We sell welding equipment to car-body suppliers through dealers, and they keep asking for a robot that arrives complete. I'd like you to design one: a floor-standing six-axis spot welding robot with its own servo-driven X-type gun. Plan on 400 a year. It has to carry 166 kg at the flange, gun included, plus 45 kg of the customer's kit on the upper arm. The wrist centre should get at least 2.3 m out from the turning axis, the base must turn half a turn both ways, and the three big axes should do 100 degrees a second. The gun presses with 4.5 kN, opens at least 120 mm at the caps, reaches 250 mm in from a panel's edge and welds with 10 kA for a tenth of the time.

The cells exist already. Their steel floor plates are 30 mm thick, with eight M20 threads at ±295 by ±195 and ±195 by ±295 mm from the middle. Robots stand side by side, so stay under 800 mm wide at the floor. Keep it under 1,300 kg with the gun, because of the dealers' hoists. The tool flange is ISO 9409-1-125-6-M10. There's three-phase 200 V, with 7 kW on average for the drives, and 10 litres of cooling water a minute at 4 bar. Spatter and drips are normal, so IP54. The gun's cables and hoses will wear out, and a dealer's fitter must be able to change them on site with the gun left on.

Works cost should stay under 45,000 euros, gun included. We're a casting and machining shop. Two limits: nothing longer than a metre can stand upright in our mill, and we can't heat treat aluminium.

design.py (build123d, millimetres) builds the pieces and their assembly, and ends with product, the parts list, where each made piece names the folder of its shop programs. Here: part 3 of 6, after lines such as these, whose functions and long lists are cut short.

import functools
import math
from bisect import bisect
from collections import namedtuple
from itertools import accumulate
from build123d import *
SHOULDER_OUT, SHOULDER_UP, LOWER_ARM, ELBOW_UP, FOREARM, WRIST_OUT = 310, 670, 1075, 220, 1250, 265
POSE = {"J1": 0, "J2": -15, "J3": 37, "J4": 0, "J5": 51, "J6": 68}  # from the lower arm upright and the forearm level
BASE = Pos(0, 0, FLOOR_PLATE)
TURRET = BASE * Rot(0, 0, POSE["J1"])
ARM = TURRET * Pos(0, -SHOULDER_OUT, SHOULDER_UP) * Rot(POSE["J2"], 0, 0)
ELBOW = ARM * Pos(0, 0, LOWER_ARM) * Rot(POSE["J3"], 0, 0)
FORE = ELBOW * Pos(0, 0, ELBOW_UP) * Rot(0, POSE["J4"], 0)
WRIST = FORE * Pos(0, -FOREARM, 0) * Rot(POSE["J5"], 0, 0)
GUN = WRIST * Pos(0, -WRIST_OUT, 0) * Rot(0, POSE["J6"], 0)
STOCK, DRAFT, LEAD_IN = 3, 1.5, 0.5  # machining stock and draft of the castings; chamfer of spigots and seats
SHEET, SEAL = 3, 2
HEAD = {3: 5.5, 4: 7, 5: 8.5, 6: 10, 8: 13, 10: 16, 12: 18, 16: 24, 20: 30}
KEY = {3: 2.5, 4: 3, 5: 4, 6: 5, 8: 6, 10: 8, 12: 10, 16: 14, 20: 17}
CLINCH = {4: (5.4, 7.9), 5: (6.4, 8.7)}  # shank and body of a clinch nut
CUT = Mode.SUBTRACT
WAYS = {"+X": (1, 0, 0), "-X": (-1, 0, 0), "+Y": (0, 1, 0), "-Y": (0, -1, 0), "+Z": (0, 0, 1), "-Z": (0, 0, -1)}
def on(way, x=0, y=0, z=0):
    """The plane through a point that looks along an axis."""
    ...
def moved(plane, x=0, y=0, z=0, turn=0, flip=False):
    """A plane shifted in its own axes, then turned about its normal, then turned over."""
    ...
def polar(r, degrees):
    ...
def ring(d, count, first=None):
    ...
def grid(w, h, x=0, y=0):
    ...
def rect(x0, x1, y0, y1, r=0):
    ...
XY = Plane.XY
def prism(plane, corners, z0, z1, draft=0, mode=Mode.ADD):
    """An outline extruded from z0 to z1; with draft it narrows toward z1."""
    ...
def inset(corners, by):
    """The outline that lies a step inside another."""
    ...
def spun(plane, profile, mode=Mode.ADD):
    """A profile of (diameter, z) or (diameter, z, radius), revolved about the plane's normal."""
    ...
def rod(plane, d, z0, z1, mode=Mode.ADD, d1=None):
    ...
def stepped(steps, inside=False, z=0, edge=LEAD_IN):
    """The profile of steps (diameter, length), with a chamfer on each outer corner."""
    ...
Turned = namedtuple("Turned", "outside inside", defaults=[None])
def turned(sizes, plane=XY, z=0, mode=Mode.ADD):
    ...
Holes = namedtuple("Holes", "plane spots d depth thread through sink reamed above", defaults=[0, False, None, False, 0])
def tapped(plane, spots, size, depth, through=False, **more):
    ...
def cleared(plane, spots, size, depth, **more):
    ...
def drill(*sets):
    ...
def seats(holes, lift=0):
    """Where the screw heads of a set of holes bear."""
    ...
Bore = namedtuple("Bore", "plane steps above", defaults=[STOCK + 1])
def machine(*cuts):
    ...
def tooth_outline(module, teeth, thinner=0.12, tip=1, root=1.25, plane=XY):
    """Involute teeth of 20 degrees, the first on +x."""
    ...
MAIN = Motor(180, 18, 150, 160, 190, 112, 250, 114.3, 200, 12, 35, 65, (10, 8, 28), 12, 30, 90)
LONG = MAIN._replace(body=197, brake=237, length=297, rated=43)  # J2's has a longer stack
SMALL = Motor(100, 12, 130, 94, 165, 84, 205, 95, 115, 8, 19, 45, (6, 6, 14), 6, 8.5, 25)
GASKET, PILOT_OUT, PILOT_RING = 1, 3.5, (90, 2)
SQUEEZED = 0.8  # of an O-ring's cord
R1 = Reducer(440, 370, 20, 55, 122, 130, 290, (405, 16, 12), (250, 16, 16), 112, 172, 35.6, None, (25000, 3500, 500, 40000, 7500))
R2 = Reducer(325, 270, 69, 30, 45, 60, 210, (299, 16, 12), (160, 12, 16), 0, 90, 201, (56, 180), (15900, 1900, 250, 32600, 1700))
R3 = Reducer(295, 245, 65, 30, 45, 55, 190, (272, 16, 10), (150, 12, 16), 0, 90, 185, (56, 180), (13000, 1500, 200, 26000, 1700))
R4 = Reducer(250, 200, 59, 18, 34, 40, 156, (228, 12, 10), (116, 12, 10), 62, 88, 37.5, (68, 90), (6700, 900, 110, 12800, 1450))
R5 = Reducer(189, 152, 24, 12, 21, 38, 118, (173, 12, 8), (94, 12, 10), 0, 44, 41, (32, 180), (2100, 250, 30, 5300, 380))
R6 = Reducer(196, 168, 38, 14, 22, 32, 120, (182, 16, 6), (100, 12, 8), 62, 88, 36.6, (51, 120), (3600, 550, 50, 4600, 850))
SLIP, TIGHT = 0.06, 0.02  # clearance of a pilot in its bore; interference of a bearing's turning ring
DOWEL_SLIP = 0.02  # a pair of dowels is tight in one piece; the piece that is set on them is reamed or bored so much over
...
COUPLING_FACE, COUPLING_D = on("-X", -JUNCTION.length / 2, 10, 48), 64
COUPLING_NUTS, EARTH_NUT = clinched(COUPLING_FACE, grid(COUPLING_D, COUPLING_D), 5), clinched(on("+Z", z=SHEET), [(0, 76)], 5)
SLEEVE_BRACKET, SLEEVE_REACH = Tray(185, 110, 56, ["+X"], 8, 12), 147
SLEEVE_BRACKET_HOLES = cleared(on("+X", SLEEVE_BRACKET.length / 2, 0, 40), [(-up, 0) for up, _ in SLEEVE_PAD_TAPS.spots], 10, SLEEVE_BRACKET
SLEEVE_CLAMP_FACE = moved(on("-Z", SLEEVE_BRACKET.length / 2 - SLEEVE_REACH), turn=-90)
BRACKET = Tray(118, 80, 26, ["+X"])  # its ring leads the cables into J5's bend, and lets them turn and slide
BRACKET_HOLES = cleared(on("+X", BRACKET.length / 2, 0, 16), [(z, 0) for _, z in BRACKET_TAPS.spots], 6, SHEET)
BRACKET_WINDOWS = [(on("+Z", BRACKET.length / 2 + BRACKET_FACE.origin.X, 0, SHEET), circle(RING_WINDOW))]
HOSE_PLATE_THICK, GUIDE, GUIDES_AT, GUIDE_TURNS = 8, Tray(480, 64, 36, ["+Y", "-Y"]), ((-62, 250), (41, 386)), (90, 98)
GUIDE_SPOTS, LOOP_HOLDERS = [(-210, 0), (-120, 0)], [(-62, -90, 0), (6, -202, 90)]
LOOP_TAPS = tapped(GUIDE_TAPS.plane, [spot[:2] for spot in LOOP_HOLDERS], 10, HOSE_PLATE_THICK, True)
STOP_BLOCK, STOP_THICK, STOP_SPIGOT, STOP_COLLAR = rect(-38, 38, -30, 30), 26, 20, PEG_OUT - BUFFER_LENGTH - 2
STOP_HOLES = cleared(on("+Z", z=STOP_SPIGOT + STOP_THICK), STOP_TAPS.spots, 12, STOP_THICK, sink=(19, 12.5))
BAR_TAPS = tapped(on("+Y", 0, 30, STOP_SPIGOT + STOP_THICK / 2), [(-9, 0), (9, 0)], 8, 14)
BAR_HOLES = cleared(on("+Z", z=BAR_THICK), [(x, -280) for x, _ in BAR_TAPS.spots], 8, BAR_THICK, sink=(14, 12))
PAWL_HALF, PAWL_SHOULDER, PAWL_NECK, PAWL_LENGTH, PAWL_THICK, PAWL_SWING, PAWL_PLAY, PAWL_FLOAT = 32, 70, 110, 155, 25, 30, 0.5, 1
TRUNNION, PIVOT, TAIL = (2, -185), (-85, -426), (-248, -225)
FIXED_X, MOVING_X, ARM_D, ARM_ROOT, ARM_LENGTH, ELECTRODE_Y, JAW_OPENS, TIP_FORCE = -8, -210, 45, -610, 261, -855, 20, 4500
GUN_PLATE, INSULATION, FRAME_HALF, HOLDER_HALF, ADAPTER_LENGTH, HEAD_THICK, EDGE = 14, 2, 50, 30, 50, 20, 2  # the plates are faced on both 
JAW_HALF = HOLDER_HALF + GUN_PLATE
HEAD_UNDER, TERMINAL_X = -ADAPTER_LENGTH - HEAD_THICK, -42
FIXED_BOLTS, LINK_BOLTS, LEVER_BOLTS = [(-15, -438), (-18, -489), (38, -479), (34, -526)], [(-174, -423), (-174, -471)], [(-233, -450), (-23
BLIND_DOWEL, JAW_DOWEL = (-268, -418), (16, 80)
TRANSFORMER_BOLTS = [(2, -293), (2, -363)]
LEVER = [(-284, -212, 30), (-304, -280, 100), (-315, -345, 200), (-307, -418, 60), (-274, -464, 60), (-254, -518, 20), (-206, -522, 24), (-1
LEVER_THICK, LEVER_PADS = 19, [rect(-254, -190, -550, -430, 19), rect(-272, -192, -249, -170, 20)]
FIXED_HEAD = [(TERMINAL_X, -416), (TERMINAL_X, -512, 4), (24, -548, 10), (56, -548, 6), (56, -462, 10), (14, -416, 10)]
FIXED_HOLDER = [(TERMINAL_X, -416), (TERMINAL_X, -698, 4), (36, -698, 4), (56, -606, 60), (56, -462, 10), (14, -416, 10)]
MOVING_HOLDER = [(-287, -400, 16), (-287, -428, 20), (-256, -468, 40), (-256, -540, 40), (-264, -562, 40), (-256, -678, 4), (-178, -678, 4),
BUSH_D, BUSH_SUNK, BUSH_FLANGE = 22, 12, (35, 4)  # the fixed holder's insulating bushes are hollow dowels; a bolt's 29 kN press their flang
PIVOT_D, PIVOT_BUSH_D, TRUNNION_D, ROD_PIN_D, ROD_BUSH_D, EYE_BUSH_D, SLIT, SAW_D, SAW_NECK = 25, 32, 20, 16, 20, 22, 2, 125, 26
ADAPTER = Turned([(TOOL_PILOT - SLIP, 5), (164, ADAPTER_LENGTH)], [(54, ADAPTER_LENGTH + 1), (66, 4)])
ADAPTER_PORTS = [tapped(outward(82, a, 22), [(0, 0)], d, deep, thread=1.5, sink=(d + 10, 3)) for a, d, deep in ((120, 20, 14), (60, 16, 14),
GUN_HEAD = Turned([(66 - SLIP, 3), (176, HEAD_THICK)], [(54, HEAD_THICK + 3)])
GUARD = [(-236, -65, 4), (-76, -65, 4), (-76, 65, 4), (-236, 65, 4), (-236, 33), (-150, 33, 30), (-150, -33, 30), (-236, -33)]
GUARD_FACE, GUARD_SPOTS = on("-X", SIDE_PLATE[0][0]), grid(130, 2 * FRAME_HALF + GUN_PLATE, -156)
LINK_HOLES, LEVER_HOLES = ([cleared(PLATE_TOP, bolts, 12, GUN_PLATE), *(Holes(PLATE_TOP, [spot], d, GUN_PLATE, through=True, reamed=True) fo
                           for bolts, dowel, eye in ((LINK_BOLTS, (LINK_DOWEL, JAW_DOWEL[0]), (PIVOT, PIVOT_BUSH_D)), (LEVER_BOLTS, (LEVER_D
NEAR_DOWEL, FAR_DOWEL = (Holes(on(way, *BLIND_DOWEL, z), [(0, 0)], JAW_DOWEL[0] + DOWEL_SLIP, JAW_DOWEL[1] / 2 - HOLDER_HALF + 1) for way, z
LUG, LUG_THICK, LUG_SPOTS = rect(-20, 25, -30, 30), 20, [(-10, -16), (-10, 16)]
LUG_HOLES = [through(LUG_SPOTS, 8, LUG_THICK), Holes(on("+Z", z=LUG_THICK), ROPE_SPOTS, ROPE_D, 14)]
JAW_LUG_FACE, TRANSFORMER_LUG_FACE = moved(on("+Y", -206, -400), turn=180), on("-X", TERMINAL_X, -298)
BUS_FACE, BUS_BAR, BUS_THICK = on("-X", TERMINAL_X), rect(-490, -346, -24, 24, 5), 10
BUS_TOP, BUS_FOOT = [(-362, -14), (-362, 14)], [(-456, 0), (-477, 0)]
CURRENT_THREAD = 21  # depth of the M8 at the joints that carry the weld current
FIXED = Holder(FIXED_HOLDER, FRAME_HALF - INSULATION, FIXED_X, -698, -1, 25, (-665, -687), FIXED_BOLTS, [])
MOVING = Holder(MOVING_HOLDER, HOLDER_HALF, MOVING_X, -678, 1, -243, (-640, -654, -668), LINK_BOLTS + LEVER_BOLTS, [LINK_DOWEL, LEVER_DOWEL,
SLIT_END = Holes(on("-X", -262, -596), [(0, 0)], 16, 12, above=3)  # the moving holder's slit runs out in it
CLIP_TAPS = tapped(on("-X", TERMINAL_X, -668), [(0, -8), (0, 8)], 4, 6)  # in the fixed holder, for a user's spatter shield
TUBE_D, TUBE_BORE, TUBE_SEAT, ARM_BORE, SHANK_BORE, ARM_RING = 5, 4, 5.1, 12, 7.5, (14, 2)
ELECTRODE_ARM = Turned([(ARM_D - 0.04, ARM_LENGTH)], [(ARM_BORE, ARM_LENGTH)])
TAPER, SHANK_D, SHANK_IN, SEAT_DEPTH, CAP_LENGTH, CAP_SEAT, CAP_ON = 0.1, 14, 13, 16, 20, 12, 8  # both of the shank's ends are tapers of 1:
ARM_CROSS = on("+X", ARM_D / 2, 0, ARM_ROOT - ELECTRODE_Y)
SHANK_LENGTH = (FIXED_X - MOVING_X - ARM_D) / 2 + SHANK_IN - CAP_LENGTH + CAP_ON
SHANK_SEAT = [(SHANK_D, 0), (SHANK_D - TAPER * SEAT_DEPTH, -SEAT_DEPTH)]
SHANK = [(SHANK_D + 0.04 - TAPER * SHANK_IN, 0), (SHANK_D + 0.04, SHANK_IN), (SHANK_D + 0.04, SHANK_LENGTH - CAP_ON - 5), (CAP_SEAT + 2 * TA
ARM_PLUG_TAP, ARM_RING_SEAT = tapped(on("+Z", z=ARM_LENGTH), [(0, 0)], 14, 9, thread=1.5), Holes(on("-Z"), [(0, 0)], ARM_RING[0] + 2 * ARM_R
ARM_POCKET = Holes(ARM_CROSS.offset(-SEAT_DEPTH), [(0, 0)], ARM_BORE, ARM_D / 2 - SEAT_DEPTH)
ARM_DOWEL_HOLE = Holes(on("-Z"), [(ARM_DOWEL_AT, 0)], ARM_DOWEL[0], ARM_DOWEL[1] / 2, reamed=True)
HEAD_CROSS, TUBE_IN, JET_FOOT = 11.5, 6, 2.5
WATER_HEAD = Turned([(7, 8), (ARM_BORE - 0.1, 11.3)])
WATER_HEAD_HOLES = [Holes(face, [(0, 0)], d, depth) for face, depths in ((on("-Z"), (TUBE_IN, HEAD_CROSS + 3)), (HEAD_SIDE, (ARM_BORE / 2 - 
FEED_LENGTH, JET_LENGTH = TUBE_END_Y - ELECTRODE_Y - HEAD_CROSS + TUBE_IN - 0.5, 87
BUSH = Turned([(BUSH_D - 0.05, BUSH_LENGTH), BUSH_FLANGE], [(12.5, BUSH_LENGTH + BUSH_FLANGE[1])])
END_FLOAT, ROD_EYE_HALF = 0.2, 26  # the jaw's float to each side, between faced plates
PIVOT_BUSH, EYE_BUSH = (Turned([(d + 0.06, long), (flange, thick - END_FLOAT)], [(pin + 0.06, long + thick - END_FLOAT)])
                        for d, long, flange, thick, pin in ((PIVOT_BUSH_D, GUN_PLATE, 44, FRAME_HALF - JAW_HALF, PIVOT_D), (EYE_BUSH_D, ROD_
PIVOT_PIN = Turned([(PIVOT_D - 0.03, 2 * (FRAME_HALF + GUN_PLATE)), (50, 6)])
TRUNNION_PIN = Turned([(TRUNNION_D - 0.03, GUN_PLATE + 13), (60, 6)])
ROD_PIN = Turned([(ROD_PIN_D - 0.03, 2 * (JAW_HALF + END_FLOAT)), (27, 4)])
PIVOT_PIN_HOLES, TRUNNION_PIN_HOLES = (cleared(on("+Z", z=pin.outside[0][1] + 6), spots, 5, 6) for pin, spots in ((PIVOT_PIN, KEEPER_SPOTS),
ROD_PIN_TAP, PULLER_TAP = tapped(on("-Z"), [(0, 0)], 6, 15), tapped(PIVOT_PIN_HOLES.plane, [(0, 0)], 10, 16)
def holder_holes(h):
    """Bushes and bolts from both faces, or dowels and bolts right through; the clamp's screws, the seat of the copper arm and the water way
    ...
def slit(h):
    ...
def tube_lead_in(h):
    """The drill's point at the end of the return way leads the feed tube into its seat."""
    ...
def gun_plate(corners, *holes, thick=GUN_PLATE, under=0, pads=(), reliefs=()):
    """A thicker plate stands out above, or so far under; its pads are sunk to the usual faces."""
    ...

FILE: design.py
def make_far_lever():
    return gun_plate(LEVER, *LEVER_HOLES, FAR_DOWEL, thick=LEVER_THICK, under=LEVER_THICK - GUN_PLATE, pads=LEVER_PADS)


def make_fixed_holder():
    with BuildPart() as p:
        prism(XY, FIXED_HOLDER, -HOLDER_HALF, HOLDER_HALF)
        prism(XY, FIXED_HEAD, -FIXED.half, FIXED.half)
        drill(*sum(holder_holes(FIXED).values(), []), CLIP_TAPS)
        tube_lead_in(FIXED)
        slit(FIXED)
    return p.part


def make_moving_holder():
    with BuildPart() as p:
        prism(XY, MOVING_HOLDER, -HOLDER_HALF, HOLDER_HALF)
        drill(*sum(holder_holes(MOVING).values(), []), SLIT_END)
        rod(SLIT_END.plane, SLIT_END.d, -SLIT_END.depth, -SLIT_END.depth - 0.3 * SLIT_END.d, CUT, d1=0.1)
        tube_lead_in(MOVING)
        slit(MOVING)
    return p.part


INSULATOR_HOLES = Holes(on("+Z", z=INSULATION), FIXED_BOLTS, BUSH_D + 0.6, INSULATION, through=True)


def make_fixed_insulator():
    return plate(FIXED_HEAD, INSULATION, INSULATOR_HOLES)


def make_insulating_bush():
    return round_piece(BUSH)


def make_pivot_bush():
    return round_piece(PIVOT_BUSH)


def make_eye_bush():
    return round_piece(EYE_BUSH)


def make_pivot_pin():
    return round_piece(PIVOT_PIN, PIVOT_PIN_HOLES, PULLER_TAP)


def make_trunnion_pin():
    return round_piece(TRUNNION_PIN, TRUNNION_PIN_HOLES)


def make_rod_pin():
    return round_piece(ROD_PIN, ROD_PIN_TAP)


def make_electrode_arm():
    with BuildPart() as p:
        turned(ELECTRODE_ARM)
        spun(ARM_CROSS, [(0, 0), *SHANK_SEAT, (0, -SEAT_DEPTH)], CUT)
        drill(ARM_POCKET, ARM_PLUG_TAP, ARM_RING_SEAT, ARM_DOWEL_HOLE)
    return p.part


def make_water_head():
    return round_piece(WATER_HEAD, *WATER_HEAD_HOLES)


def water_tube(length):
    with BuildPart() as p:
        spun(XY, rect(TUBE_BORE, TUBE_D, 0, length))
    return p.part


def make_feed_tube():
    return water_tube(FEED_LENGTH)


def make_jet_tube():
    return water_tube(JET_LENGTH)


def make_shank():
    with BuildPart() as p:
        spun(XY, [(SHANK_BORE, 0), *SHANK, (SHANK_BORE, SHANK_LENGTH)])
    return p.part


def make_bus_bar():
    return plate(BUS_BAR, BUS_THICK, through(BUS_TOP + BUS_FOOT, 8, BUS_THICK))


def make_shunt_lug():
    return plate(LUG, LUG_THICK, *LUG_HOLES)


def make_gun_guard():
    return plate(GUARD, SHEET, through(GUARD_SPOTS, 5, SHEET))


# ---------------------------------------------------------------- bought parts
CAPTIVE_LENGTH, CAPTIVE_WASHER = 45, (20, 2)


@functools.cache
def make_screw(size, length):
    """ISO 4762."""
    with BuildPart() as p:
        spun(XY, [(0, -length), (size - 1.2, -length), (size, 0.6 - length), (size, 0), (HEAD[size], 0), (HEAD[size], 0.9 * size), (HEAD[size] - 0.18 * size, size), (0, size)])
        prism(XY, ring(KEY[size] / math.cos(math.radians(30)), 6), size, 0.45 * size, mode=CUT)
    return p.part


@functools.cache
def make_captive_screw():
    """A socket screw whose washer is rolled on with it."""
    with BuildPart() as p:
        add(Pos(0, 0, CAPTIVE_WASHER[1]) * make_screw(10, CAPTIVE_LENGTH))
        rod(XY, CAPTIVE_WASHER[0], 0, CAPTIVE_WASHER[1])
    return p.part


@functools.cache
def make_set_screw():
    """ISO 4028, with its top at z = 0."""
    d, long = SET_SCREW
    with BuildPart() as p:
        spun(XY, stepped([DOG_POINT, (d, long - DOG_POINT[1])], z=-long, edge=0.2) + [(0, 0), (0, -long)])
        prism(XY, ring(0.58 * d, 6), 0, -2.5, mode=CUT)
    return p.part


def make_anchor():
    """It goes into the floor plate."""
    return make_screw(20, ANCHOR_LENGTH)


@functools.cache
def make_ring(bore, outside, width, edge=0):
    """A washer, a seal, a needle bearing or a ring of a ball bearing."""
    with BuildPart() as p:
        spun(XY, rect(bore, outside, 0, width, edge))
    return p.part


@functools.cache
def make_o_ring(bore, cord):
    with BuildPart() as p:
        Torus((bore + cord) / 2, cord / 2)
    return p.part


@functools.cache
def make_dowel(d, length):
    return round_piece(Turned([(d, length)]))


@functools.cache
def make_key(width, high, length):
    return plate(rect(-width / 2 + 0.01, width / 2 - 0.01, -length / 2, length / 2, width / 2 - 0.01), high)


def make_wheel_key():
    width, high, length = WHEEL_END.key
    return plate(rect(-width / 2 + 0.01, width / 2 - 0.01, -length / 2, length / 2), high)


@functools.cache
def make_circlip():
    with BuildPart() as p:
        spun(XY, rect(41, CIRCLIP_GROOVE[0], 0, 1.75))
        prism(XY, rect(0, 30, -5, 5), 0, 2, mode=CUT)
    return p.part


@functools.cache
def make_clinch_nut(size):
    shank, body = CLINCH[size]
    with BuildPart() as p:
        spun(XY, [(size, -0.9), (shank, -0.9), (shank, 0), (body, 0), (body, 2), (size, 2)])
    return p.part


SUPPLY_D, JUMPER_D, HOSE_IN, UNION_IN = 14, 10, 14, 30  # the hoses from and to the cell (bore 11), and those of the caps; how deep each is pushed into its fitting


@functools.cache
def make_water_union():
    """It is screwed through the base's wall, and has a push-in socket at each end."""
    with BuildPart() as p:
        turned(Turned([(INLET_THREAD, UNION_IN), (SUPPLY_D + 7, 20)]), z=-UNION_IN)
        prism(XY, ring(24 / math.cos(math.radians(30)), 6), 0, 8)
        for d, z0, z1 in ((SUPPLY_D, -UNION_IN, HOSE_IN - UNION_IN), (SUPPLY_D - 3, -UNION_IN, 20), (SUPPLY_D, 20 - HOSE_IN, 20)):
            rod(XY, d, z0, z1, CUT)
    return p.part


# A banjo fitting: its thread and pitch, and its push-in outlets (hose, height, angle)
Fitting = namedtuple("Fitting", "thread pitch outlets")
ELBOW_FITTING, FITTING_REACH, FITTING_STUB = Fitting(10, 1, ((JUMPER_D, 12, 0),)), 26, 7
SUPPLY_FITTING, RETURN_FITTING = Fitting(12, 1.5, ((SUPPLY_D, 13, 90), (JUMPER_D, 13, 180))), Fitting(12, 1.5, ((SUPPLY_D, 29, 90), (JUMPER_D, 12, 90)))


@functools.cache
def make_fitting(f):
    top = max(high for _, high, _ in f.outlets) + 10
    with BuildPart() as p:
        spun(XY, [(0, -FITTING_STUB), (f.thread, -FITTING_STUB), (f.thread, 0), (f.thread + 4, 0), (f.thread + 4, 3), (f.thread + 7, 3), (f.thread + 7, top, 3), (0, top)])
        for hose, high, angle in f.outlets:
            rod(outward(0, angle, high), hose + 4, 0, FITTING_REACH)
        rod(XY, f.thread - 4, -FITTING_STUB, top - 4, CUT)
        for hose, high, angle in f.outlets:
            rod(outward(0, angle, high), hose - 4.5, 0, FITTING_REACH, CUT)
            rod(outward(0, angle, high), hose, FITTING_REACH - HOSE_IN, FITTING_REACH, CUT)
    return p.part


def lug_barrel(size):
    """Diameter, start and end of a ring lug's barrel, which lies along +x."""
    return size, size + 2, 2 * size + 6


def make_ring_lug(size):
    d, start, end = lug_barrel(size)
    with BuildPart() as p:
        rod(XY, 2 * size, 0, 1)
        prism(XY, rect(0, start + 3, -d / 3, d / 3), 0, 1)
        rod(on("+X", z=d / 2 + 0.2), d, start, end)
        rod(XY, size + 0.4, 0, 1, CUT)
    return p.part


@functools.cache
def make_plug(d):
    """A socket plug, with its top at z = 0."""
    with BuildPart() as p:
        turned(Turned([(d, 8)]), z=-8)
        prism(XY, ring(0.58 * d, 6), 0, -4, mode=CUT)
    return p.part


@functools.cache
def make_nipple():
    with BuildPart() as p:
        spun(XY, [(0, -5), (10, -5), (10, 4), (4.5, 5), (6.5, 8, 1.5), (3, 10), (0, 10)])
        prism(XY, ring(12.7, 6), 0, 3)
    return p.part


@functools.cache
def make_spacer():
    with BuildPart() as p:
        prism(XY, ring(6.3, 6), 0, SPACER)
        rod(XY, 3, -SHEET, 0)
        rod(XY, 3, SPACER, SPACER - 6, CUT)
    return p.part


def elbow_outlet(thread):
    """Height and reach of an angled plug's outlet, which looks along +x."""
    return 1.2 * thread, 1.6 * thread


@functools.cache
def make_angled(thread, socket=None, stub=8):
    """socket: the straight plug that it takes."""
    high, reach = elbow_outlet(thread)
    with BuildPart() as p:
        spun(XY, [(0, -stub), (thread, -stub), (thread, 0), (1.4 * thread, 0), (1.4 * thread, 0.5 * thread), (1.2 * thread, 0.5 * thread), (1.2 * thread, high + 0.65 * thread, 0.3 * thread), (0, high + 0.65 * thread)])
        spun(on("+X", z=high), [(0, 0), (thread, 0), (thread, thread), (1.15 * thread, thread), (1.15 * thread, reach), (0, reach)])
        if socket:
            drill(INLETS[socket])
    return p.part


def make_straight(s):
    with BuildPart() as p:
        turned(Turned([(s.thread, PLUG_STUB), (s.d, 0.6 * s.length), (0.8 * s.d, 0.4 * s.length)]), z=-PLUG_STUB)
    return p.part


# Servo motors: frame, stator, bearings, rotor, brake and encoder of one bought unit
WELD_THREAD, MAIN_THREAD, POWER_THREAD, SIGNAL_THREAD = 32, 25, 20, 16

# The gun's bundle ends in four straight plugs, which pass the 52 of its way one after the other. The weld plug goes into the outlet of the transformer's angled inlet,
# the motor's two into the backs of the adapter's feed-throughs, and the sensor plug into the flow switch
Straight, PLUG_STUB = namedtuple("Straight", "d length thread"), 6
WELD_END, POWER_LEAD_END, SIGNAL_LEAD_END, SENSOR_END = Straight(38, 60, 27), Straight(17, 28, 14), Straight(14, 28, 12), Straight(15, 35, 12)
INLETS = {s: tapped(face, [(0, 0)], s.thread, PLUG_STUB + 1, thread=1) for s, face in (
    (WELD_END, on("+X", elbow_outlet(WELD_THREAD)[1], 0, elbow_outlet(WELD_THREAD)[0])), (POWER_LEAD_END, on("-Z", z=-8)), (SIGNAL_LEAD_END, on("-Z", z=-8)))}


def power_thread(m):
    return POWER_THREAD if m is SMALL else MAIN_THREAD


def motor_sockets(m):
    return (tapped(on("+Y", 0, m.side / 2 + 12, 24 - m.body), [(0, 0)], power_thread(m), 10, thread=1.5), tapped(on("+Y", 0, m.encoder_d / 2 + 10, -(m.brake + m.length) / 2), [(0, 0)], SIGNAL_THREAD, 10, thread=1.5))


def motor_holes(m):
    return cleared(on("-Z", z=-m.flange), ring(m.circle, 4, 45), m.screw, m.flange)


def shaft_tap(m, end=None):
    return tapped(on("+Z", z=end or m.shaft_length), [(0, 0)], m.end_screw, 2.5 * m.end_screw)


def key_place(m, end=None):
    """The key lies on the shaft's +x, next to its end."""
    return on("+X", m.shaft / 2 - 0.6 * m.key[1], 0, (end or m.shaft_length) - m.key[2] / 2 - 1)


def key_seat(m):
    width, high, length = m.key
    prism(key_place(m), rect(-width / 2, width / 2, -length / 2, length / 2, width / 2), 0, high, mode=CUT)
    drill(shaft_tap(m))


def journal(m):
    return m.shaft + (6 if m is SMALL else 10)


def motor_bearing(m):
    return journal(m) + 0.06, 2 * journal(m) - 4, m.flange


@functools.cache
def make_motor_frame(m):
    half, j = m.side / 2, motor_bearing(m)
    with BuildPart() as p:
        prism(XY, rect(-half, half, -half, half, m.screw), 0, -m.flange)
        corner = (m.circle / 2 - HEAD[m.screw] / 2 - 3) * math.sqrt(2) - half + 2
        prism(XY, [(sx * a, sy * b, 4) for sx, sy, way in ((1, 1, 1), (-1, 1, -1), (-1, -1, 1), (1, -1, -1)) for a, b in ((half - 2, corner), (corner, half - 2))[::way]], -m.flange, -m.body)
        for x in (-half + 2, half - 2):
            for y in (-0.6 * corner, 0, 0.6 * corner):
                prism(XY, rect(x - 2, x + 2, y - 2, y + 2), -m.flange - 6, 6 - m.body, mode=CUT)
        turned(Turned([(m.pilot - SLIP, PILOT_OUT + LEAD_IN)]), z=-LEAD_IN)
        prism(motor_sockets(m)[0].plane, rect(-19, 19, -19, 19, 5), 0, -15)
        spun(XY, [(0, 4), (j[0] + 10, 4), (j[0] + 10, -4), (j[1], -4), (j[1], -4 - j[2]), (0.84 * m.side, -4 - j[2]), (0.84 * m.side, j[2] - m.body), (j[1], j[2] - m.body), (j[1], -m.body), (0, -m.body)], CUT)
        drill(motor_holes(m), motor_sockets(m)[0])
    return p.part


@functools.cache
def make_motor_stator(m):
    a, b, d = -5 - m.flange, m.flange + 1 - m.body, m.side
    with BuildPart() as p:
        spun(XY, [(0.56 * d, a - 12), (0.6 * d, a, 4), (0.78 * d, a, 4), (0.78 * d, a - 12), (0.84 * d, a - 12), (0.84 * d, b + 12), (0.78 * d, b + 12), (0.78 * d, b, 4), (0.6 * d, b, 4), (0.56 * d, b + 12)])
    return p.part


@functools.cache
def make_motor_rotor(m):
    ends, j = (m.flange - m.body + 0.05, -4.05 - m.flange), journal(m)
    with BuildPart() as p:
        turned(Turned([(0.6 * m.encoder_d, 2), (12, 18), (j, m.brake - m.body - 24), (0.75 * m.brake_d, 8), (j, 16 + m.flange + 0.05), (j + 8, 12), (0.55 * m.side, ends[1] - ends[0] - 24), (j + 8, 12), (j, -ends[1]), (m.shaft - 0.02, m.shaft_length)]), z=-m.brake - 20)
        key_seat(m)
    return p.part


@functools.cache
def make_motor_brake(m):
    disc, j = -m.body - 24, journal(m) + 1
    with BuildPart() as p:
        spun(XY, [(j, -m.body), (m.brake_d, -m.body), (m.brake_d, -m.brake, 4), (j, -m.brake), (j, disc - 0.3), (0.75 * m.brake_d + 2, disc - 0.3), (0.75 * m.brake_d + 2, disc + 8.3), (j, disc + 8.3)])
    return p.part


@functools.cache
def make_motor_encoder(m):
    with BuildPart() as p:
        spun(XY, [(14, -m.brake), (m.encoder_d, -m.brake), (m.encoder_d - 3, -m.length, 7), (0, -m.length), (0, 8 - m.length), (0.7 * m.encoder_d, 8 - m.length), (0.7 * m.encoder_d, -m.brake - 12), (14, -m.brake - 12)])
        prism(motor_sockets(m)[1].plane, rect(-14, 14, -14, 14, 4), 0, -16)
        drill(motor_sockets(m)[1])
    return p.part


WHEEL_SHAFT, WHEEL_END = 18, SMALL._replace(shaft=WHEEL_BORE, key=(6, 6, 16))
TUBES, TUBE_RINGS = {R1: J1_TUBE, R4: J4_TUBE, R6: J6_TUBE}, {R1: (114, 3), R4: (64, 2), R6: (64, 2)}  # O-rings under the cable tubes' flanges
# An O-ring in each carrier's face but J1's seals it against the driven link: round the grease way, and at J2, whose screws pass through the carrier, round these too
FACE_RINGS = {R2: (185, 3), **dict.fromkeys((R3, R4, R5, R6), (11, 1.5))}
INPUT_OUT = {R1: 29, R4: 15, R6: 5, R5: 2, R2: -2, R3: -2}  # how far the input stands out behind the case


def reducer_rings(r):
    """Race diameter, bearing width, seal width, and where the two bearings start."""
    long = r.back + r.nose
    wide, seal = round(0.2 * long), round(0.1 * long)
    return round(r.out_d + 0.55 * (r.body_d - r.out_d)), wide, seal, (-r.back, r.nose - seal - wide)


def o_ring(r):
    cord = 3 if r.body_d > 200 else 2
    return r.body_d - 1.6 * cord, cord


def case_holes(r):
    face = on("+Z", z=r.flange)
    return tapped(face, pattern(r.case), r.case[2], r.flange, True) if r is R2 else cleared(face, pattern(r.case), r.case[2], r.flange)


def output_holes(r):
    if r is R2:
        return cleared(on("-Z", z=-r.back), pattern(r.output), r.output[2], r.back + r.front, sink=(26, 22))
    return tapped(on("+Z", z=r.front), pattern(r.output), r.output[2], 2 * r.output[2] - 1)


def input_holes(r):
    gear = J1_GEAR_HOLES if r is R1 else CENTRE_HOLES
    return tapped(on("-Z", z=-r.back - INPUT_OUT[r]), gear.spots, 8 if r is R1 else 5, 16 if r is R1 else 11)


def grease_way(r):
    """It leads from the discs through the carrier to the outlet in the driven link; J1's outlet is in its case."""
    return [Holes(on("+Z", z=r.front), [polar(*r.way)], 5, r.back + r.front, through=True)] if r.way else []


def face_ring_seat(r):
    return moved(XY, *((0, 0) if r is R2 else polar(*r.way)), r.front - SQUEEZED * FACE_RINGS[r][1])


J1_PORT = tapped(outward(R1.flange_d / 2, *J1_OUTLET), [(0, 0)], 10, 9, thread=1)


def input_steps(r, play=0):
    long = 64 if r in (R2, R3) else round(0.45 * (r.back + r.front))
    return [(r.input_d + play, long - 10 - play), (r.input_d + 4 + play, 6 + 2 * play), (r.input_d + play, 4)]


@functools.cache
def make_reducer_case(r):
    race, wide, _, (rear, front) = reducer_rings(r)
    bore, cord = o_ring(r)
    with BuildPart() as p:
        turned(Turned([(r.body_d - SLIP, r.back), (r.flange_d, r.flange), (r.body_d - 4, r.nose - r.flange)], [(race, wide), (race - 5, front - rear - wide), (race, r.nose - front)]), z=-r.back)
        spun(XY, rect(bore, r.body_d + 1, -10 - 0.7 * cord, -10 + 0.7 * cord), CUT)
        drill(case_holes(r), *[J1_PORT, Holes(J1_PORT.plane, [(0, 0)], 6, (r.flange_d - race) / 2 + 4)] * (r is R1))
    return p.part


@functools.cache
def make_reducer_output(r):
    race, wide, _, (rear, front) = reducer_rings(r)
    room = input_steps(r, 0.1)
    left = r.back + r.front - sum(step[1] for step in room)
    (d, thick), (bore, cord) = TUBES.get(r, J6_TUBE).blank.outside[0], TUBE_RINGS.get(r, (0, 0))
    hollow = [(r.bore, left - thick - SQUEEZED * cord), (bore + 2 * cord + 0.2, SQUEEZED * cord), (d + SLIP, thick)]
    with BuildPart() as p:
        turned(Turned([(r.out_d - SLIP, wide + 0.05), (race - 6, front - rear - wide - 0.1), (r.out_d - SLIP, r.front - front + 0.05)],
                      room + (hollow if r.bore else [(0, left)])), z=-r.back)
        drill(output_holes(r), *grease_way(r))
        if r is R4:
            dowel = Holes(on("+Z", z=r.front), FORE_DOWELS.spots[:1], FORE_DOWELS.d + DOWEL_SLIP, 10)
            drill(dowel)
            with BuildSketch(moved(dowel.plane, *FORE_DOWELS.spots[1])):
                SlotOverall(DOWEL_SLOT, dowel.d)
            extrude(amount=-dowel.depth, mode=CUT)
        if r in FACE_RINGS:
            bore, cord = FACE_RINGS[r]
            spun(face_ring_seat(r), rect(bore - 2 if r is R2 else 0, bore + 2 * cord + 0.2, 0, cord), CUT)
    return p.part


@functools.cache
def make_reducer_input(r):
    steps, out = input_steps(r), INPUT_OUT[r]
    steps[0] = (r.input_d - SLIP, steps[0][1] + out)
    with BuildPart() as p:
        if r.bore:
            turned(Turned(steps, [(r.bore, sum(step[1] for step in steps))]), z=-r.back - out)
            drill(input_holes(r))
        elif r is R5:
            steps[0] = (steps[0][0], steps[0][1] - out)
            turned(Turned([*steps[::-1], (28, out), (WHEEL_BORE - 0.02, WHEEL_SHAFT)]), z=r.back - sum(step[1] for step in steps))  # it is drawn shaft up, and set in turned over
            end, (width, high, length) = r.back + out + WHEEL_SHAFT, WHEEL_END.key
            prism(key_place(WHEEL_END, end), rect(-width / 2, width / 2, -length / 2, length), 0, high, mode=CUT)
            drill(shaft_tap(WHEEL_END, end))
        else:
            turned(Turned(steps), z=-r.back - out)
            extrude(tooth_outline(MAIN_MODULE, MAIN_TEETH, -0.2, 1.15, 0.95, XY.offset(-r.back)), 58, dir=(0, 0, 1), mode=CUT)
    return p.part


# Gas balancer: z runs from the trunnion to the rod's eye. It is fitted empty, at its longest, and charged afterwards. The gas fills the barrel and the hollow rod
EYE_WORLD, TRUNNION_WORLD = (TURRET * Pos(BALANCER_X, *EYE_AT)).position, (ARM * Pos(BALANCER_X, *TRUNNION_AT)).position
BALANCER_LENGTH, BALANCER_ROD, ROD_BORE, BARREL_BORE, BARREL_TOP, GLAND_FROM, ROD_FROM = (EYE_WORLD - TRUNNION_WORLD).length, 70, 54, 88, -102, 94, 77
BALANCER = Plane(TRUNNION_WORLD, x_dir=(1, 0, 0), z_dir=EYE_WORLD - TRUNNION_WORLD).location


def make_balancer_barrel():
    with BuildPart() as p:
        spun(XY, [(0, BARREL_TOP), (104, BARREL_TOP, 18), (104, 104), (109, 106), (109, 135, 4), (0, 135)])
        rod(YZ, TRUNNION_BEARING[1] + 16, -TRUNNION_HALF, TRUNNION_HALF)
        spun(XY, [(0, BARREL_TOP + 12), (BARREL_BORE, BARREL_TOP + 12, 10), (BARREL_BORE, GLAND_FROM), (BALANCER_ROD + 0.08, GLAND_FROM), (BALANCER_ROD + 0.08, 135), (0, 135)], CUT)
        for way in ("+X", "-X"):
            machine(Bore(on(way).offset(TRUNNION_HALF), [(TRUNNION_BEARING[1], BEARING_HALF - TRUNNION_HALF, LEAD_IN), (66, BEARING_HALF - TRUNNION_HALF - 2)]))
    return p.part


def make_balancer_rod():
    long = BALANCER_LENGTH - 95 - ROD_FROM
    with BuildPart() as p:
        turned(Turned([(78, 10), (BALANCER_ROD, long - 10)], [(ROD_BORE, long - 12), (0, 12)]), z=ROD_FROM)
    return p.part


def make_balancer_eye():
    with BuildPart() as p:
        prism(YZ, [(-42, -105, 4), (42, -105, 4), (60, -20, 80), (56, 56, 54), (-56, 56, 54), (-60, -20, 80)], -EYE_HALF, EYE_HALF)
        turned(Turned([(80, 22)]), z=-105)
        rod(XY, BALANCER_ROD, -105, -95, CUT)
        machine(Bore(YZ.offset(EYE_HALF), [(EYE_BEARING[1], -EYE_HALF - EYE_BEARING[2] / 2, LEAD_IN), (70, -2 * EYE_HALF)]))
    return p.part


# Gun actuator: a servo motor and a ball screw in line; x runs from the trunnion to the motor. 8.6 kN on the rod give 4.5 kN at the caps, and 10 more of stroke follow their wear
ROD_OUT = math.dist(TRUNNION, TAIL)
ACTUATOR = GUN * Pos(*TRUNNION) * Rot(0, 0, math.degrees(math.atan2(TRUNNION[1] - TAIL[1], TRUNNION[0] - TAIL[0])))
GUN_SOCKETS = tapped(on("+Y", 172, 68), [(0, 0)], POWER_THREAD, 10, thread=1.5), tapped(on("+Y", 256, 62), [(0, 0)], SIGNAL_THREAD, 10, thread=1.5)
SCREW_LEAD, GUN_ROD = 5, 34
ACTUATOR_NIPPLE = tapped(on("+Z", -91, 0, 26), [(0, 0)], 10, 10, True, thread=1, sink=(14, 0), above=2)


def make_actuator_housing():
    with BuildPart() as p:
        prism(YZ, rect(-38, 38, -38, 38, 10), -44, 100)
        turned(Turned([(54, 62)]), YZ, -105)
        turned(Turned([(72, 35)]), YZ, 100)
        rod(XY, 44, 0.2 - FRAME_HALF, FRAME_HALF - 0.2)
        spun(YZ, [(0, -105), (GUN_ROD + 0.08, -105), (GUN_ROD + 0.08, -44), (46, -44), (46, 96), (20.06, 96), (20.06, 108), (40.2, 108), (40.2, 116), (20.06, 116), (20.06, 135), (0, 135)], CUT)
        for way in ("+Z", "-Z"):
            rod(on(way), TRUNNION_D + 0.03, FRAME_HALF, FRAME_HALF - 15, CUT)
        drill(ACTUATOR_NIPPLE)
    return p.part


def make_gun_motor():
    with BuildPart() as p:
        prism(YZ, rect(-41, 41, -41, 41, 14), 135, 244)
        spun(YZ, [(0, 244), (76, 244), (74, 296, 12), (0, 296)])
        for socket in GUN_SOCKETS:
            prism(socket.plane, rect(-20, 20, -19, 19, 5), 0, -34)
        spun(YZ, [(0, 135), (20.06, 135), (20.06, 150), (44, 150), (44, 230), (20.06, 230), (20.06, 262), (0, 262)], CUT)
        drill(*GUN_SOCKETS)
    return p.part


def make_gun_screw():
    with BuildPart() as p:
        turned(Turned([(20, 178.1), (40, 7.8), (20, 39.1), (43, 70), (20, 35)]), YZ, -70)
    return p.part


def make_gun_rod():
    with BuildPart() as p:
        turned(Turned([(GUN_ROD, ROD_OUT - 15 - 34), (45.9, 36)], [(0, 66), (20.1, ROD_OUT - 79)]), YZ, 15 - ROD_OUT)
        rod(moved(XY, -ROD_OUT), 42, -ROD_EYE_HALF, ROD_EYE_HALF)
        rod(moved(XY, -ROD_OUT), EYE_BUSH_D, -ROD_EYE_HALF, ROD_EYE_HALF, CUT)
    return p.part


TRANSFORMER_TAPS = [tapped(on("+Z", z=FRAME_HALF), TRANSFORMER_BOLTS, 8, 16), tapped(on("-Z", z=-FRAME_HALF), [(x, -y) for x, y in TRANSFORMER_BOLTS], 8, 16),
                    tapped(TRANSFORMER_LUG_FACE, LUG_SPOTS, 8, CURRENT_THREAD), tapped(BUS_FACE, BUS_TOP, 8, CURRENT_THREAD)]
WELD_INLET = tapped(on("-Z", 160, -342, -40), [(0, 0)], WELD_THREAD, 10, thread=1.5)
COOLING_TAPS = tapped(on("+Y", 92, -284), [(-26, 0), (4, 0)], SUPPLY_FITTING.thread, 14, thread=SUPPLY_FITTING.pitch)
ORIFICE = Turned([(SUPPLY_FITTING.thread, 5)], [(3, 5)])  # in the transformer's inlet, behind the tee: it gives the caps their share
THERMOSTAT_INLET = tapped(on("-Z", 58, -372, -FRAME_HALF), [(0, 0)], SIGNAL_THREAD, 10, thread=1.5)
# The caps' own flow switch lies on the transformer's far face, in their return hose
SWITCH_TAPS, SWITCH_HALF, SWITCH_HIGH, SWITCH_WAY = tapped(on("-Z", 96, -352, -FRAME_HALF), [(-9, -24), (9, 24)], 4, 11), 34, 30, 16
SWITCH_HOLES, SWITCH_SOCKET = through(SWITCH_TAPS.spots, 4, SWITCH_HIGH), tapped(on("+Z", z=SWITCH_HIGH), [(0, 0)], SENSOR_END.thread, PLUG_STUB + 1, thread=1)
SWITCH_GLAND = on("-X", -21, -26, 24)


def make_flow_switch():
    with BuildPart() as p:
        prism(XY, rect(-15, 15, -SWITCH_HALF, SWITCH_HALF, 3), 0, SWITCH_HIGH)
        rod(SWITCH_GLAND, 9, -7, 0)
        for way in ("+Y", "-Y"):
            machine(Bore(on(way, z=SWITCH_WAY).offset(SWITCH_HALF), [(JUMPER_D, -HOSE_IN), (JUMPER_D - 3, -SWITCH_HALF)]))
        drill(SWITCH_HOLES, SWITCH_SOCKET)
    return p.part


def make_orifice():
    with BuildPart() as p:
        turned(ORIFICE, z=-length_of(ORIFICE))
        prism(XY, ring(5.8, 6), 0, -2, mode=CUT)
    return p.part


def make_transformer():
    with BuildPart() as p:
        prism(YZ, rect(-396, -284, -FRAME_HALF, FRAME_HALF, 8), TERMINAL_X + 4, 112)
        for top, foot in ((-286, -318), (-346, -380)):
            prism(YZ, rect(foot, top, -30, 30), TERMINAL_X, TERMINAL_X + 4)
        with BuildPart() as hood:
            prism(YZ, rect(-388, -296, -40, 40, 12), 112, 202)
            chamfer(hood.edges().group_by(Axis.X)[-1], 9)
        prism(YZ, rect(-393, -291, -45, 45, 12), 128, 138)
        drill(*TRANSFORMER_TAPS, WELD_INLET, THERMOSTAT_INLET, COOLING_TAPS, SWITCH_TAPS)
    return p.part


def make_cap():
    with BuildPart() as p:
        spun(XY, [(CAP_SEAT - 0.04, 0), (16, 0), (16, 14, 4), (6, CAP_LENGTH - 0.02), (0, CAP_LENGTH - 0.02), (0, 12), (CAP_SEAT - 0.04 - TAPER * 10.5, 10.5)])
    return p.part


def make_rod_bush():
    return round_piece(Turned([(ROD_BUSH_D + 0.04, GUN_PLATE - 2)], [(ROD_PIN_D + 0.02, GUN_PLATE - 2)]))


CLAMP_HIGH, SLEEVE_D, HOLDER_HIGH, GRIP = 88, 62, 48, 1  # clamps and holders close by so much on the sleeve; the gun's thinner bundle slides in its two
CLAMP_HOLES = cleared(on("+Z", z=CLAMP_HIGH), CLAMP_TAPS.spots, 8, CLAMP_HIGH, sink=(14, 12))


@functools.cache
def make_harness_clamp():
    with BuildPart() as p:
        prism(on("-Y"), rect(-53, 53, 0, CLAMP_HIGH, 4), -15, 15)
        rod(on("-Y", z=CLAMP_HIGH / 2), SLEEVE_D - GRIP, -15, 15, CUT)
        drill(CLAMP_HOLES)
    return p.part


@functools.cache
def make_hose_holder():
    with BuildPart() as p:
        rod(XY, 34, 0, 16)
        rod(on("+Y", z=HOLDER_HIGH), SLEEVE_D + 8, -11, 11)
        rod(on("+Y", z=HOLDER_HIGH), SLEEVE_D - GRIP, -20, 20, CUT)
        drill(cleared(on("+Z", z=4), [(0, 0)], 10, 4), Holes(on("+Z", z=2 * HOLDER_HIGH), [(0, 0)], 17, 2 * HOLDER_HIGH - 4))
    return p.part


# The diameters of the lines, and their places (x, y) in the sleeve, on the way to the gun, beside that bundle in the J4 tube, in the junction box's floor, in the base's bulkhead and in the J1 tube
POWER_D, WRIST_POWER_D, SIGNAL_D, SENSOR_D, EARTH_D, WELD_D = 17, 10, 7, 5, 6, 22
GUN_LINES = {"weld": WELD_D, "supply": SUPPLY_D, "return": SUPPLY_D, "gun power": WRIST_POWER_D, "gun signal": SIGNAL_D, "sensors": SENSOR_D}
LINES = GUN_LINES | {f"J{k} {kind}": d for k in range(1, 7) for kind, d in (("power", POWER_D if k < 4 else WRIST_POWER_D), ("signal", SIGNAL_D))} | {"earth": EARTH_D}
IN_SLEEVE = {"weld": (-7, 0), "supply": (-13, 18), "return": (-12, -19), "gun power": (-1, 23), "gun signal": (-24, 4), "sensors": (-24, -5), "earth": (26, -4),
             "J3 power": (15, 1), "J3 signal": (5, 12), "J4 power": (11, 20), "J4 signal": (20, 14), "J5 power": (18, -14), "J5 signal": (7, -11), "J6 power": (8, -22), "J6 signal": (-2, -25)}
IN_WRIST = {name: polar(r, angle) for name, r, angle in (("weld", 0, 0), ("gun signal", 16, -6), ("gun power", 17, 44), ("J6 power", 17, 82), ("J6 signal", 16, 116), ("supply", 18.5, 156), ("return", 18.5, 205),
                                                         ("J5 power", 17, 248), ("J5 signal", 16, 283), ("sensors", 15, 320))}
IN_ENTRY = {"weld": (40, -15), "supply": (43, 8), "return": (24, -35), "gun power": (36, 26), "gun signal": (8, -39), "sensors": (-4, -39)}
IN_BULKHEAD = {"weld": (50, 18), "earth": (-58, -18), **{f"{j} power": (22 * k - 38, -20) for k, j in enumerate(("J1", "J2", "J3"))},
               **{f"{axis} power": (26 + 16 * (k // 2), 15 * (k % 2) - 26) for k, axis in enumerate(("J4", "J5", "J6", "gun"))},
               **{name: (14 * (k // 2) - 60, 14 * (k % 2) + 10) for k, name in enumerate([*(f"J{k} signal" for k in range(1, 7)), "gun signal", "sensors"])}}
TRUNK_AT, IN_J1_TUBE = (14, 0), {"J1 power": (-30, 14), "J1 signal": (-16, 34), "J2 power": (-30, -14), "J2 signal": (-16, -34)}  # the sleeve's lines lie there as one taped trunk


def places(layout, *names):
    return [(*layout[name], LINES[name]) for name in names or layout]


def cable_holes(bundle, top, depth):
    return [Holes(on("+Z", z=top), [(x, y)], d, depth, through=True) for x, y, d in bundle]


def make_cable_clamp():  # it grips the bundle in the base, under the J1 tube
    return round_piece(Turned([(CABLE_WAY + 3, CLAMP_THICK)]), *cable_holes([(*TRUNK_AT, SLEEVE_D - 2), *places(IN_J1_TUBE)], CLAMP_THICK, CLAMP_THICK))


def make_gun_cable_clamp():  # it grips the lines in the gun's adapter; the flange on its skirt lies between the side plates, so that their twist can't turn it, and its halves are pulled out by it
    d, skirt, flange = ADAPTER.inside[0][0] + 1, HEAD_THICK + 4, 5
    with BuildPart() as p:
        rod(XY, d, 0, CLAMP_THICK + skirt)
        prism(moved(XY, z=CLAMP_THICK + skirt, turn=-POSE["J6"]), rect(-33, 33, -FRAME_HALF, FRAME_HALF, 4), 0, flange)
        rod(XY, RING_BORE, CLAMP_THICK, CLAMP_THICK + skirt + flange, CUT)
        drill(*cable_holes(places(IN_WRIST, "weld", "supply", "return", "sensors"), CLAMP_THICK, CLAMP_THICK))
    return p.part


def make_grommet(window, bundle):
    """The sheet's middle is z = 0."""
    half = SHEET / 2
    with BuildPart() as p:
        prism(XY, window, -half, half)
        for z in (-half - 2, half):
            prism(XY, inset(window, -2), z, z + 2)
        drill(*cable_holes(bundle, half + 2, SHEET + 4))
    return p.part


@functools.cache
def make_guide_ring():
    """Its flange bears on z = 0, and its barb snaps in behind the sheet."""
    neck, behind = RING_WINDOW - 0.2, -SHEET - 0.1
    with BuildPart() as p:
        spun(XY, [(RING_BORE, 4, 3), (RING_WINDOW + 6, 4, 1), (RING_WINDOW + 6, 0), (neck, 0), (neck, behind), (RING_WINDOW + 0.8, behind), (RING_WINDOW - 1, -8), (RING_BORE, -8, 3)])
    return p.part


COUPLING_IN, COUPLING_OUT, COUPLING_FLANGE = 18, 80, 5


def make_gun_coupling():
    """Both halves, plugged together."""
    with BuildPart() as p:
        turned(Turned([(COUPLING_D - 0.4, COUPLING_IN + 14), (72, 26), (COUPLING_D, COUPLING_OUT - 40)]), z=-COUPLING_IN)
        prism(XY, rect(-40, 40, -40, 40, 8), 0, COUPLING_FLANGE)
        drill(through(COUPLING_NUTS.spots, 5, COUPLING_FLANGE))
    return p.part


def make_socket(s):
    along, across = s.window / 2, SOCKET_WIDE / 2
    with BuildPart() as p:
        prism(XY, rect(-s.screws / 2 - 5, s.screws / 2 + 5, -21.5, 21.5, 4), 0, 4)
        prism(XY, rect(-along - 3, along + 3, -across - 3, across + 3, 5), 4, 29)
        prism(XY, rect(0.5 - along, along - 0.5, 0.5 - across, across - 0.5, 3), 0, -SOCKET_BACK)
        prism(XY, rect(-along, along, -across, across, 3), 29, 14, mode=CUT)
        drill(through(grid(s.screws, SOCKET_ROWS), 4, 4))
    return p.part


# ---------------------------------------------------------------- where things sit
def at(frame, plane, *shift, **more):
    return frame * moved(plane, *shift, **more).location


def heads(frame, holes, lift=0):
    return [frame * seat for seat in seats(holes, lift)]


def far_heads(frame, holes, lift=0):
    """Seats at the far end of through holes."""
    return [at(frame, holes.plane, *spot, -holes.depth - lift, flip=True) for spot in holes.spots]


def point(place, x=0, y=0, z=0):
    return list((place * Pos(x, y, z)).position)


def aim(place, x=0, y=0, z=1):
    return list(((place * Pos(x, y, z)).position - place.position).normalized())


# An axis: the link that carries its motor and reducer case, the motor's turn on its seat, the phase of its gear and the ratio ahead of the reducer
Drive = namedtuple("Drive", "link frame plane pad motor reducer turn phase first")
DRIVES = {"J1": Drive("turret", TURRET, J1, J1_PAD, MAIN, R1, 0, 0, J1_TEETH / MAIN_TEETH),
          "J2": Drive("turret", TURRET, J2, J2_PAD, LONG, R2, 90, 0, 1),
          "J3": Drive("elbow", ELBOW, J3, J3_PAD, MAIN, R3, 90, 0, 1),
          "J4": Drive("elbow", ELBOW, J4, J4_PAD, SMALL, R4, 0, 180 / PINION_TEETH, CENTRE_TEETH / PINION_TEETH),
          "J5": Drive("forearm", FORE, J5, J5_PAD, SMALL, R5, J5_MOTOR_TURN, 180 / PINION_TEETH, WHEEL_TEETH / PINION_TEETH),
          "J6": Drive("wrist", WRIST, J6, J6_PAD, SMALL, R6, 0, 180 / J6_PINION_TEETH, CENTRE_TEETH / J6_PINION_TEETH)}
PLUG_TURNS = {"J1": (180, 180), "J2": (0, 0), "J3": (180, 180), "J4": (90, 120), "J5": (-90, -90), "J6": (135, 180)}
MAINS, SMALLS, HOLLOWS = ("J1", "J2", "J3"), ("J4", "J5", "J6"), ("J1", "J4", "J6")
MOTORS = {"Main": ("J1", "J3"), "Long": ("J2",), "Wrist": SMALLS}
CASE = {j: at(d.frame, d.plane) for j, d in DRIVES.items()}
OUTPUT = {**CASE, "J1": at(BASE, J1), "J2": at(ARM, on("+X", J2.origin.X)), "J3": at(ARM, J3, 0, LOWER_ARM), "J4": at(FORE, on("-Y", 0, J4.origin.Y)),
          "J5": at(WRIST, on("+X", J5.origin.X)), "J6": at(GUN, on("-Y", 0, WRIST_OUT + J6.origin.Y))}
MOTOR, ROTOR = ({j: at(d.frame, d.pad, z=GASKET * (j in MAINS), turn=getattr(d, angle), flip=True) for j, d in DRIVES.items()} for angle in ("turn", "phase"))
GEAR = {j: CASE[j] * Pos(0, 0, RECESS - DRIVES[j].reducer.back - INPUT_OUT[DRIVES[j].reducer]) * Rot(180, 0, 0) for j in HOLLOWS}
J5_INPUT = CASE["J5"] * Rot(180, 0, 0)
J5_SHAFT_END = R5.back + INPUT_OUT[R5] + WHEEL_SHAFT
IDLER_SEATS = heads(FORE, IDLER_TAPS)
IDLERS = [seat * Pos(0, 0, IDLER_PIN.outside[0][1]) for seat in IDLER_SEATS]
PINION_LENGTH, MAIN_LENGTH = HUB_LENGTH + GEAR_WIDTH, COLLAR_LENGTH + MAIN_WIDTH
POWER_PLUG, SIGNAL_PLUG = ({j: at(MOTOR[j], motor_sockets(d.motor)[k].plane, turn=PLUG_TURNS[j][k]) for j, d in DRIVES.items()} for k in (0, 1))
J1_BEARING_AT = GEAR["J1"] * Pos(0, 0, sum(step[1] for step in J1_GEAR.blank.outside[:2]))
SIDE_COVER, FLANGE_AT = at(FORE, COVER_FACE, z=COVER_GASKET), at(GUN, on("-Y", y=TOOL_THICK))
GREASE_PORTS = [("forearm", *far_heads(FORE, FORE_PORT))] + [(link, seat) for link, frame, ports in (
    ("lower arm", ARM, ARM_PORTS), ("turret", CASE["J1"], [J1_PORT]), ("turret", TURRET, TURRET_PORTS), ("elbow", ELBOW, ELBOW_PORTS), ("forearm", SIDE_COVER, COVER_PORTS), ("wrist", WRIST, WRIST_PORTS), ("gun", FLANGE_AT, [TOOL_PORT]))
    for port in ports for seat in heads(frame, port)]
BOX_AT, JUNCTION_AT, HOSE_PAD = at(BASE, BOX_FACE), at(ELBOW, JUNCTION_FACE), at(ELBOW, TOP_PAD)
PANEL_AT, JUNCTION_LID_AT = BOX_AT * Pos(0, 0, BOX.high) * Rot(180, 0, 0), JUNCTION_AT * Pos(0, 0, JUNCTION.high) * Rot(180, 0, 0)
BATTERY_LID = at(BOX_AT, BOX_TOP, LID_AT)
BOARD_AT = BATTERY_LID * Rot(180, 0, 0) * Pos(0, 0, SPACER)
MOTORS_AT, WELD_AT, SIGNALS_AT = (at(PANEL_AT, PANEL_FACE, *s.at) for s in SOCKETS)
UNIONS, COUPLING_AT = heads(BASE, INLET_TAPS), at(JUNCTION_AT, COUPLING_FACE)
GUIDES = [at(HOSE_PAD, XY, *spot, HOSE_PLATE_THICK * upright, turn, not upright) for spot, turn, upright in zip(GUIDES_AT, GUIDE_TURNS, (True, False))]
BRACKET_AT = FORE * Plane(BRACKET_FACE.origin + (BRACKET.length / 2, BRACKET_HOLES.plane.origin.Z, 0), x_dir=WAYS["-X"], z_dir=WAYS["-Y"]).location
EARTHS = [at(BOX_AT, BOX_HOLES[1].plane, *EARTH_TAP.spots[0], turn=180), *heads(JUNCTION_AT, EARTH_NUT), *heads(PANEL_AT, PANEL_EARTH_NUT), at(ARM, ARM_EARTH_TAP.plane, turn=-90)]
RINGS = [JUNCTION_AT * Pos(*ROLL_AT, JUNCTION.high), at(BRACKET_AT, BRACKET_WINDOWS[0][0])]
TOOTHED = {5: (5.3, 10, 0.6), 8: (8.4, 15, 0.8)}
STOP_AT = at(BASE, STOP_FACE, z=-STOP_SPIGOT)

BAR_AT = at(STOP_AT, BAR_TAPS.plane, 0, -BAR_HOLES.spots[0][1])
YOKE_AT = at(TURRET, YOKE_FACE)
PAWL_AT = YOKE_AT * Pos(0, 0, PAWL_FLOAT)
PEGS = [at(ARM, face) for face in PEG_FACES]
OUTER_PIN_AT, INNER_PIN_AT = (at(ARM, face, z=PIN_FLANGE[1] - length_of(pin)) for face, pin in ((OUTER_PIN_FACE, OUTER_PIN), (INNER_PIN_FACE, INNER_PIN)))
EYE_PIN_AT, EYE, BARREL_SIDES = at(TURRET, LUG_FACE, z=-EYE_PIN.outside[0][1]), BALANCER * Pos(0, 0, BALANCER_LENGTH), [at(BALANCER, on(way), z=BEARING_HALF) for way in ("+X", "-X")]
NIPPLES = heads(OUTER_PIN_AT, OUTER_PIN_HOLES[1]) + heads(EYE_PIN_AT, EYE_PIN_HOLES[1]) + heads(INNER_PIN_AT, INNER_PIN_HOLES[1]) + heads(ACTUATOR, ACTUATOR_NIPPLE)
HOLDERS = [at(ARM, face) for face in HOLDER_FACES] + [at(HOSE_PAD, LOOP_TAPS.plane, x, y, turn=turn) for x, y, turn in LOOP_HOLDERS]
J1_TRUMPET_AT = at(TURRET, J1_TRUMPET_TAPS.plane)
TRUMPETS = [OUTPUT[j] * Pos(0, 0, DRIVES[j].reducer.front - length_of(tube.blank) + TRUMPET_ON) * Rot(180, 0, turn) for j, tube, turn in (("J4", J4_TUBE, -20), ("J6", J6_TUBE, -POSE["J6"]))]
SLEEVE_BRACKET_AT = at(ELBOW, SLEEVE_PAD, 0, SLEEVE_PAD_TAPS.spots[0][1] - SLEEVE_BRACKET_HOLES.plane.origin.Z, SLEEVE_BRACKET.length / 2) * Plane((0, 0, 0), x_dir=WAYS["-Z"], z_dir=WAYS["+Y"]).location
CLAMPS = [at(TURRET, CLAMP_FACE), at(SLEEVE_BRACKET_AT, SLEEVE_CLAMP_FACE)]
ADAPTER_AT, HEAD_AT = (at(GUN, on("-Y", y=y)) for y in (ADAPTER.outside[0][1], GUN_HEAD.outside[0][1] - ADAPTER_LENGTH))
ARMS = [at(GUN, on("-Y", x, ARM_ROOT), turn=turn) for x, turn in ((FIXED_X, 180), (MOVING_X, 0))]
SHANKS, JETS = ([at(arm, ARM_CROSS, z=z, turn=-90) for arm in ARMS] for z in (-SHANK_IN, JET_FOOT - ARM_D / 2))
WATER_HEADS = [arm * Pos(0, 0, ARM_CROSS.origin.Z - HEAD_CROSS) for arm in ARMS]
LUGS = [at(GUN, TRANSFORMER_LUG_FACE), at(GUN, JAW_LUG_FACE)]


def both_faces(spots, half):
    """Places on the gun's near face, then on its far one, looking outward."""
    return [GUN * Pos(*spot, side * half) * Rot(90 - 90 * side, 0, 0) for side in (1, -1) for spot in spots]


FIXED_BUSHES, JAW_SEATS, JAW_DOWELS = both_faces(FIXED_BOLTS, FRAME_HALF + GUN_PLATE), both_faces(MOVING.bolts, JAW_HALF), [GUN * Pos(*spot, -JAW_DOWEL[1] / 2) for spot in MOVING.dowels]
CURRENT_SEATS = [at(GUN, BUS_FACE, *spot, BUS_THICK) for spot in BUS_TOP + BUS_FOOT] + [seat for lug in LUGS for seat in heads(lug, LUG_HOLES[0])]
TRUNNION_PINS = [place * Pos(0, 0, -TRUNNION_PIN.outside[0][1]) for place in both_faces([TRUNNION], FRAME_HALF + GUN_PLATE)]
PIVOT_AT, ROD_PIN_AT = GUN * Pos(*PIVOT, -FRAME_HALF - GUN_PLATE), GUN * Pos(*TAIL, JAW_HALF - ROD_PIN.outside[0][1])
WATER_ELBOWS = [heads(GUN, holder_holes(h)["ports"][side])[0] * Rot(0, 0, turn) for side, h, turn in ((0, FIXED, 30), (0, MOVING, 30), (1, FIXED, -135), (1, MOVING, -50))]
SUPPLY_AT, RETURN_AT = heads(GUN, COOLING_TAPS)
GUN_POWER = [at(ACTUATOR, GUN_SOCKETS[0].plane, turn=180), heads(ADAPTER_AT, ADAPTER_PORTS[0])[0]]
WELD_INLET_AT, THERMOSTAT_PLUG, SWITCH_AT = at(GUN, WELD_INLET.plane, turn=-90), at(GUN, THERMOSTAT_INLET.plane, turn=-110), at(GUN, SWITCH_TAPS.plane)
GUN_SIGNAL = [at(ACTUATOR, GUN_SOCKETS[1].plane, turn=215), heads(ADAPTER_AT, ADAPTER_PORTS[1])[0]]
ENDS = {SENSOR_END: at(SWITCH_AT, SWITCH_SOCKET.plane), **{s: at(place, INLETS[s].plane) for s, place in ((WELD_END, WELD_INLET_AT), (POWER_LEAD_END, GUN_POWER[1]), (SIGNAL_LEAD_END, GUN_SIGNAL[1]))}}
THICK_WASHER, CONICAL_WASHER = (13, 35, 5), (8.4, 18, 2)
J1_BEARING, IDLER_BEARING = (130, 147.5, 165, 18), (20, 28.6, 47, 14)


def lifted(places, by):
    return [place * Pos(0, 0, by) for place in places]


# Socket screws to ISO 4762, by their job: size, length, the body that they belong to, and their seats.
# They are of class 12.9; all but those of covers and terminals go in with thread compound, which also seals them. The gun's M12 bolts get 70 N m, as they bear on laminate and hold in aluminium
Screws = namedtuple("Screws", "size length body seats")
SCREWS = {
    "Stop block screw": Screws(12, 45, "base", heads(STOP_AT, STOP_HOLES)),
    "Stop bar screw": Screws(8, 25, "base", heads(BAR_AT, BAR_HOLES)),
    "Box screw": Screws(8, 16, "base", heads(BOX_AT, BOX_HOLES[0])),
    "Panel screw": Screws(5, 10, "base", [seat for end in BOX_ENDS for seat in heads(BOX_AT, end)]),
    "Socket screw": Screws(4, 10, "base", heads(PANEL_AT, SOCKET_NUTS, 4)),
    "Battery lid screw": Screws(5, 10, "base", heads(BOX_AT, LID_NUTS, SHEET)),
    "Base earth screw": Screws(8, 16, "base", lifted(EARTHS[:1], 1 + TOOTHED[8][2])),
    "Panel earth screw": Screws(5, 8, "base", lifted(EARTHS[2:3], 1 + TOOTHED[5][2])),
    "Board screw": Screws(3, 6, "base", [BOARD_AT * Pos(*spot, BOARD_THICK) for spot in BOARD_SPOTS]),
    "J1 output screw": Screws(16, 70, "base", heads(BASE, J1_OUTPUT_HOLES)),
    "J1 case screw": Screws(12, 75, "turret", heads(CASE["J1"], case_holes(R1))),
    "J1 gear screw": Screws(8, 25, "J1 input", heads(GEAR["J1"], J1_GEAR_HOLES)),
    "J2 case screw": Screws(12, 100, "turret", heads(TURRET, J2_CASE_HOLES)),
    "J2 output screw": Screws(16, 130, "lower arm", heads(OUTPUT["J2"], output_holes(R2))),
    "J3 case screw": Screws(10, 45, "elbow", heads(CASE["J3"], case_holes(R3))),
    "J3 output screw": Screws(16, 55, "lower arm", heads(ARM, J3_OUTPUT_HOLES)),
    "J4 case screw": Screws(10, 35, "elbow", heads(CASE["J4"], case_holes(R4))),
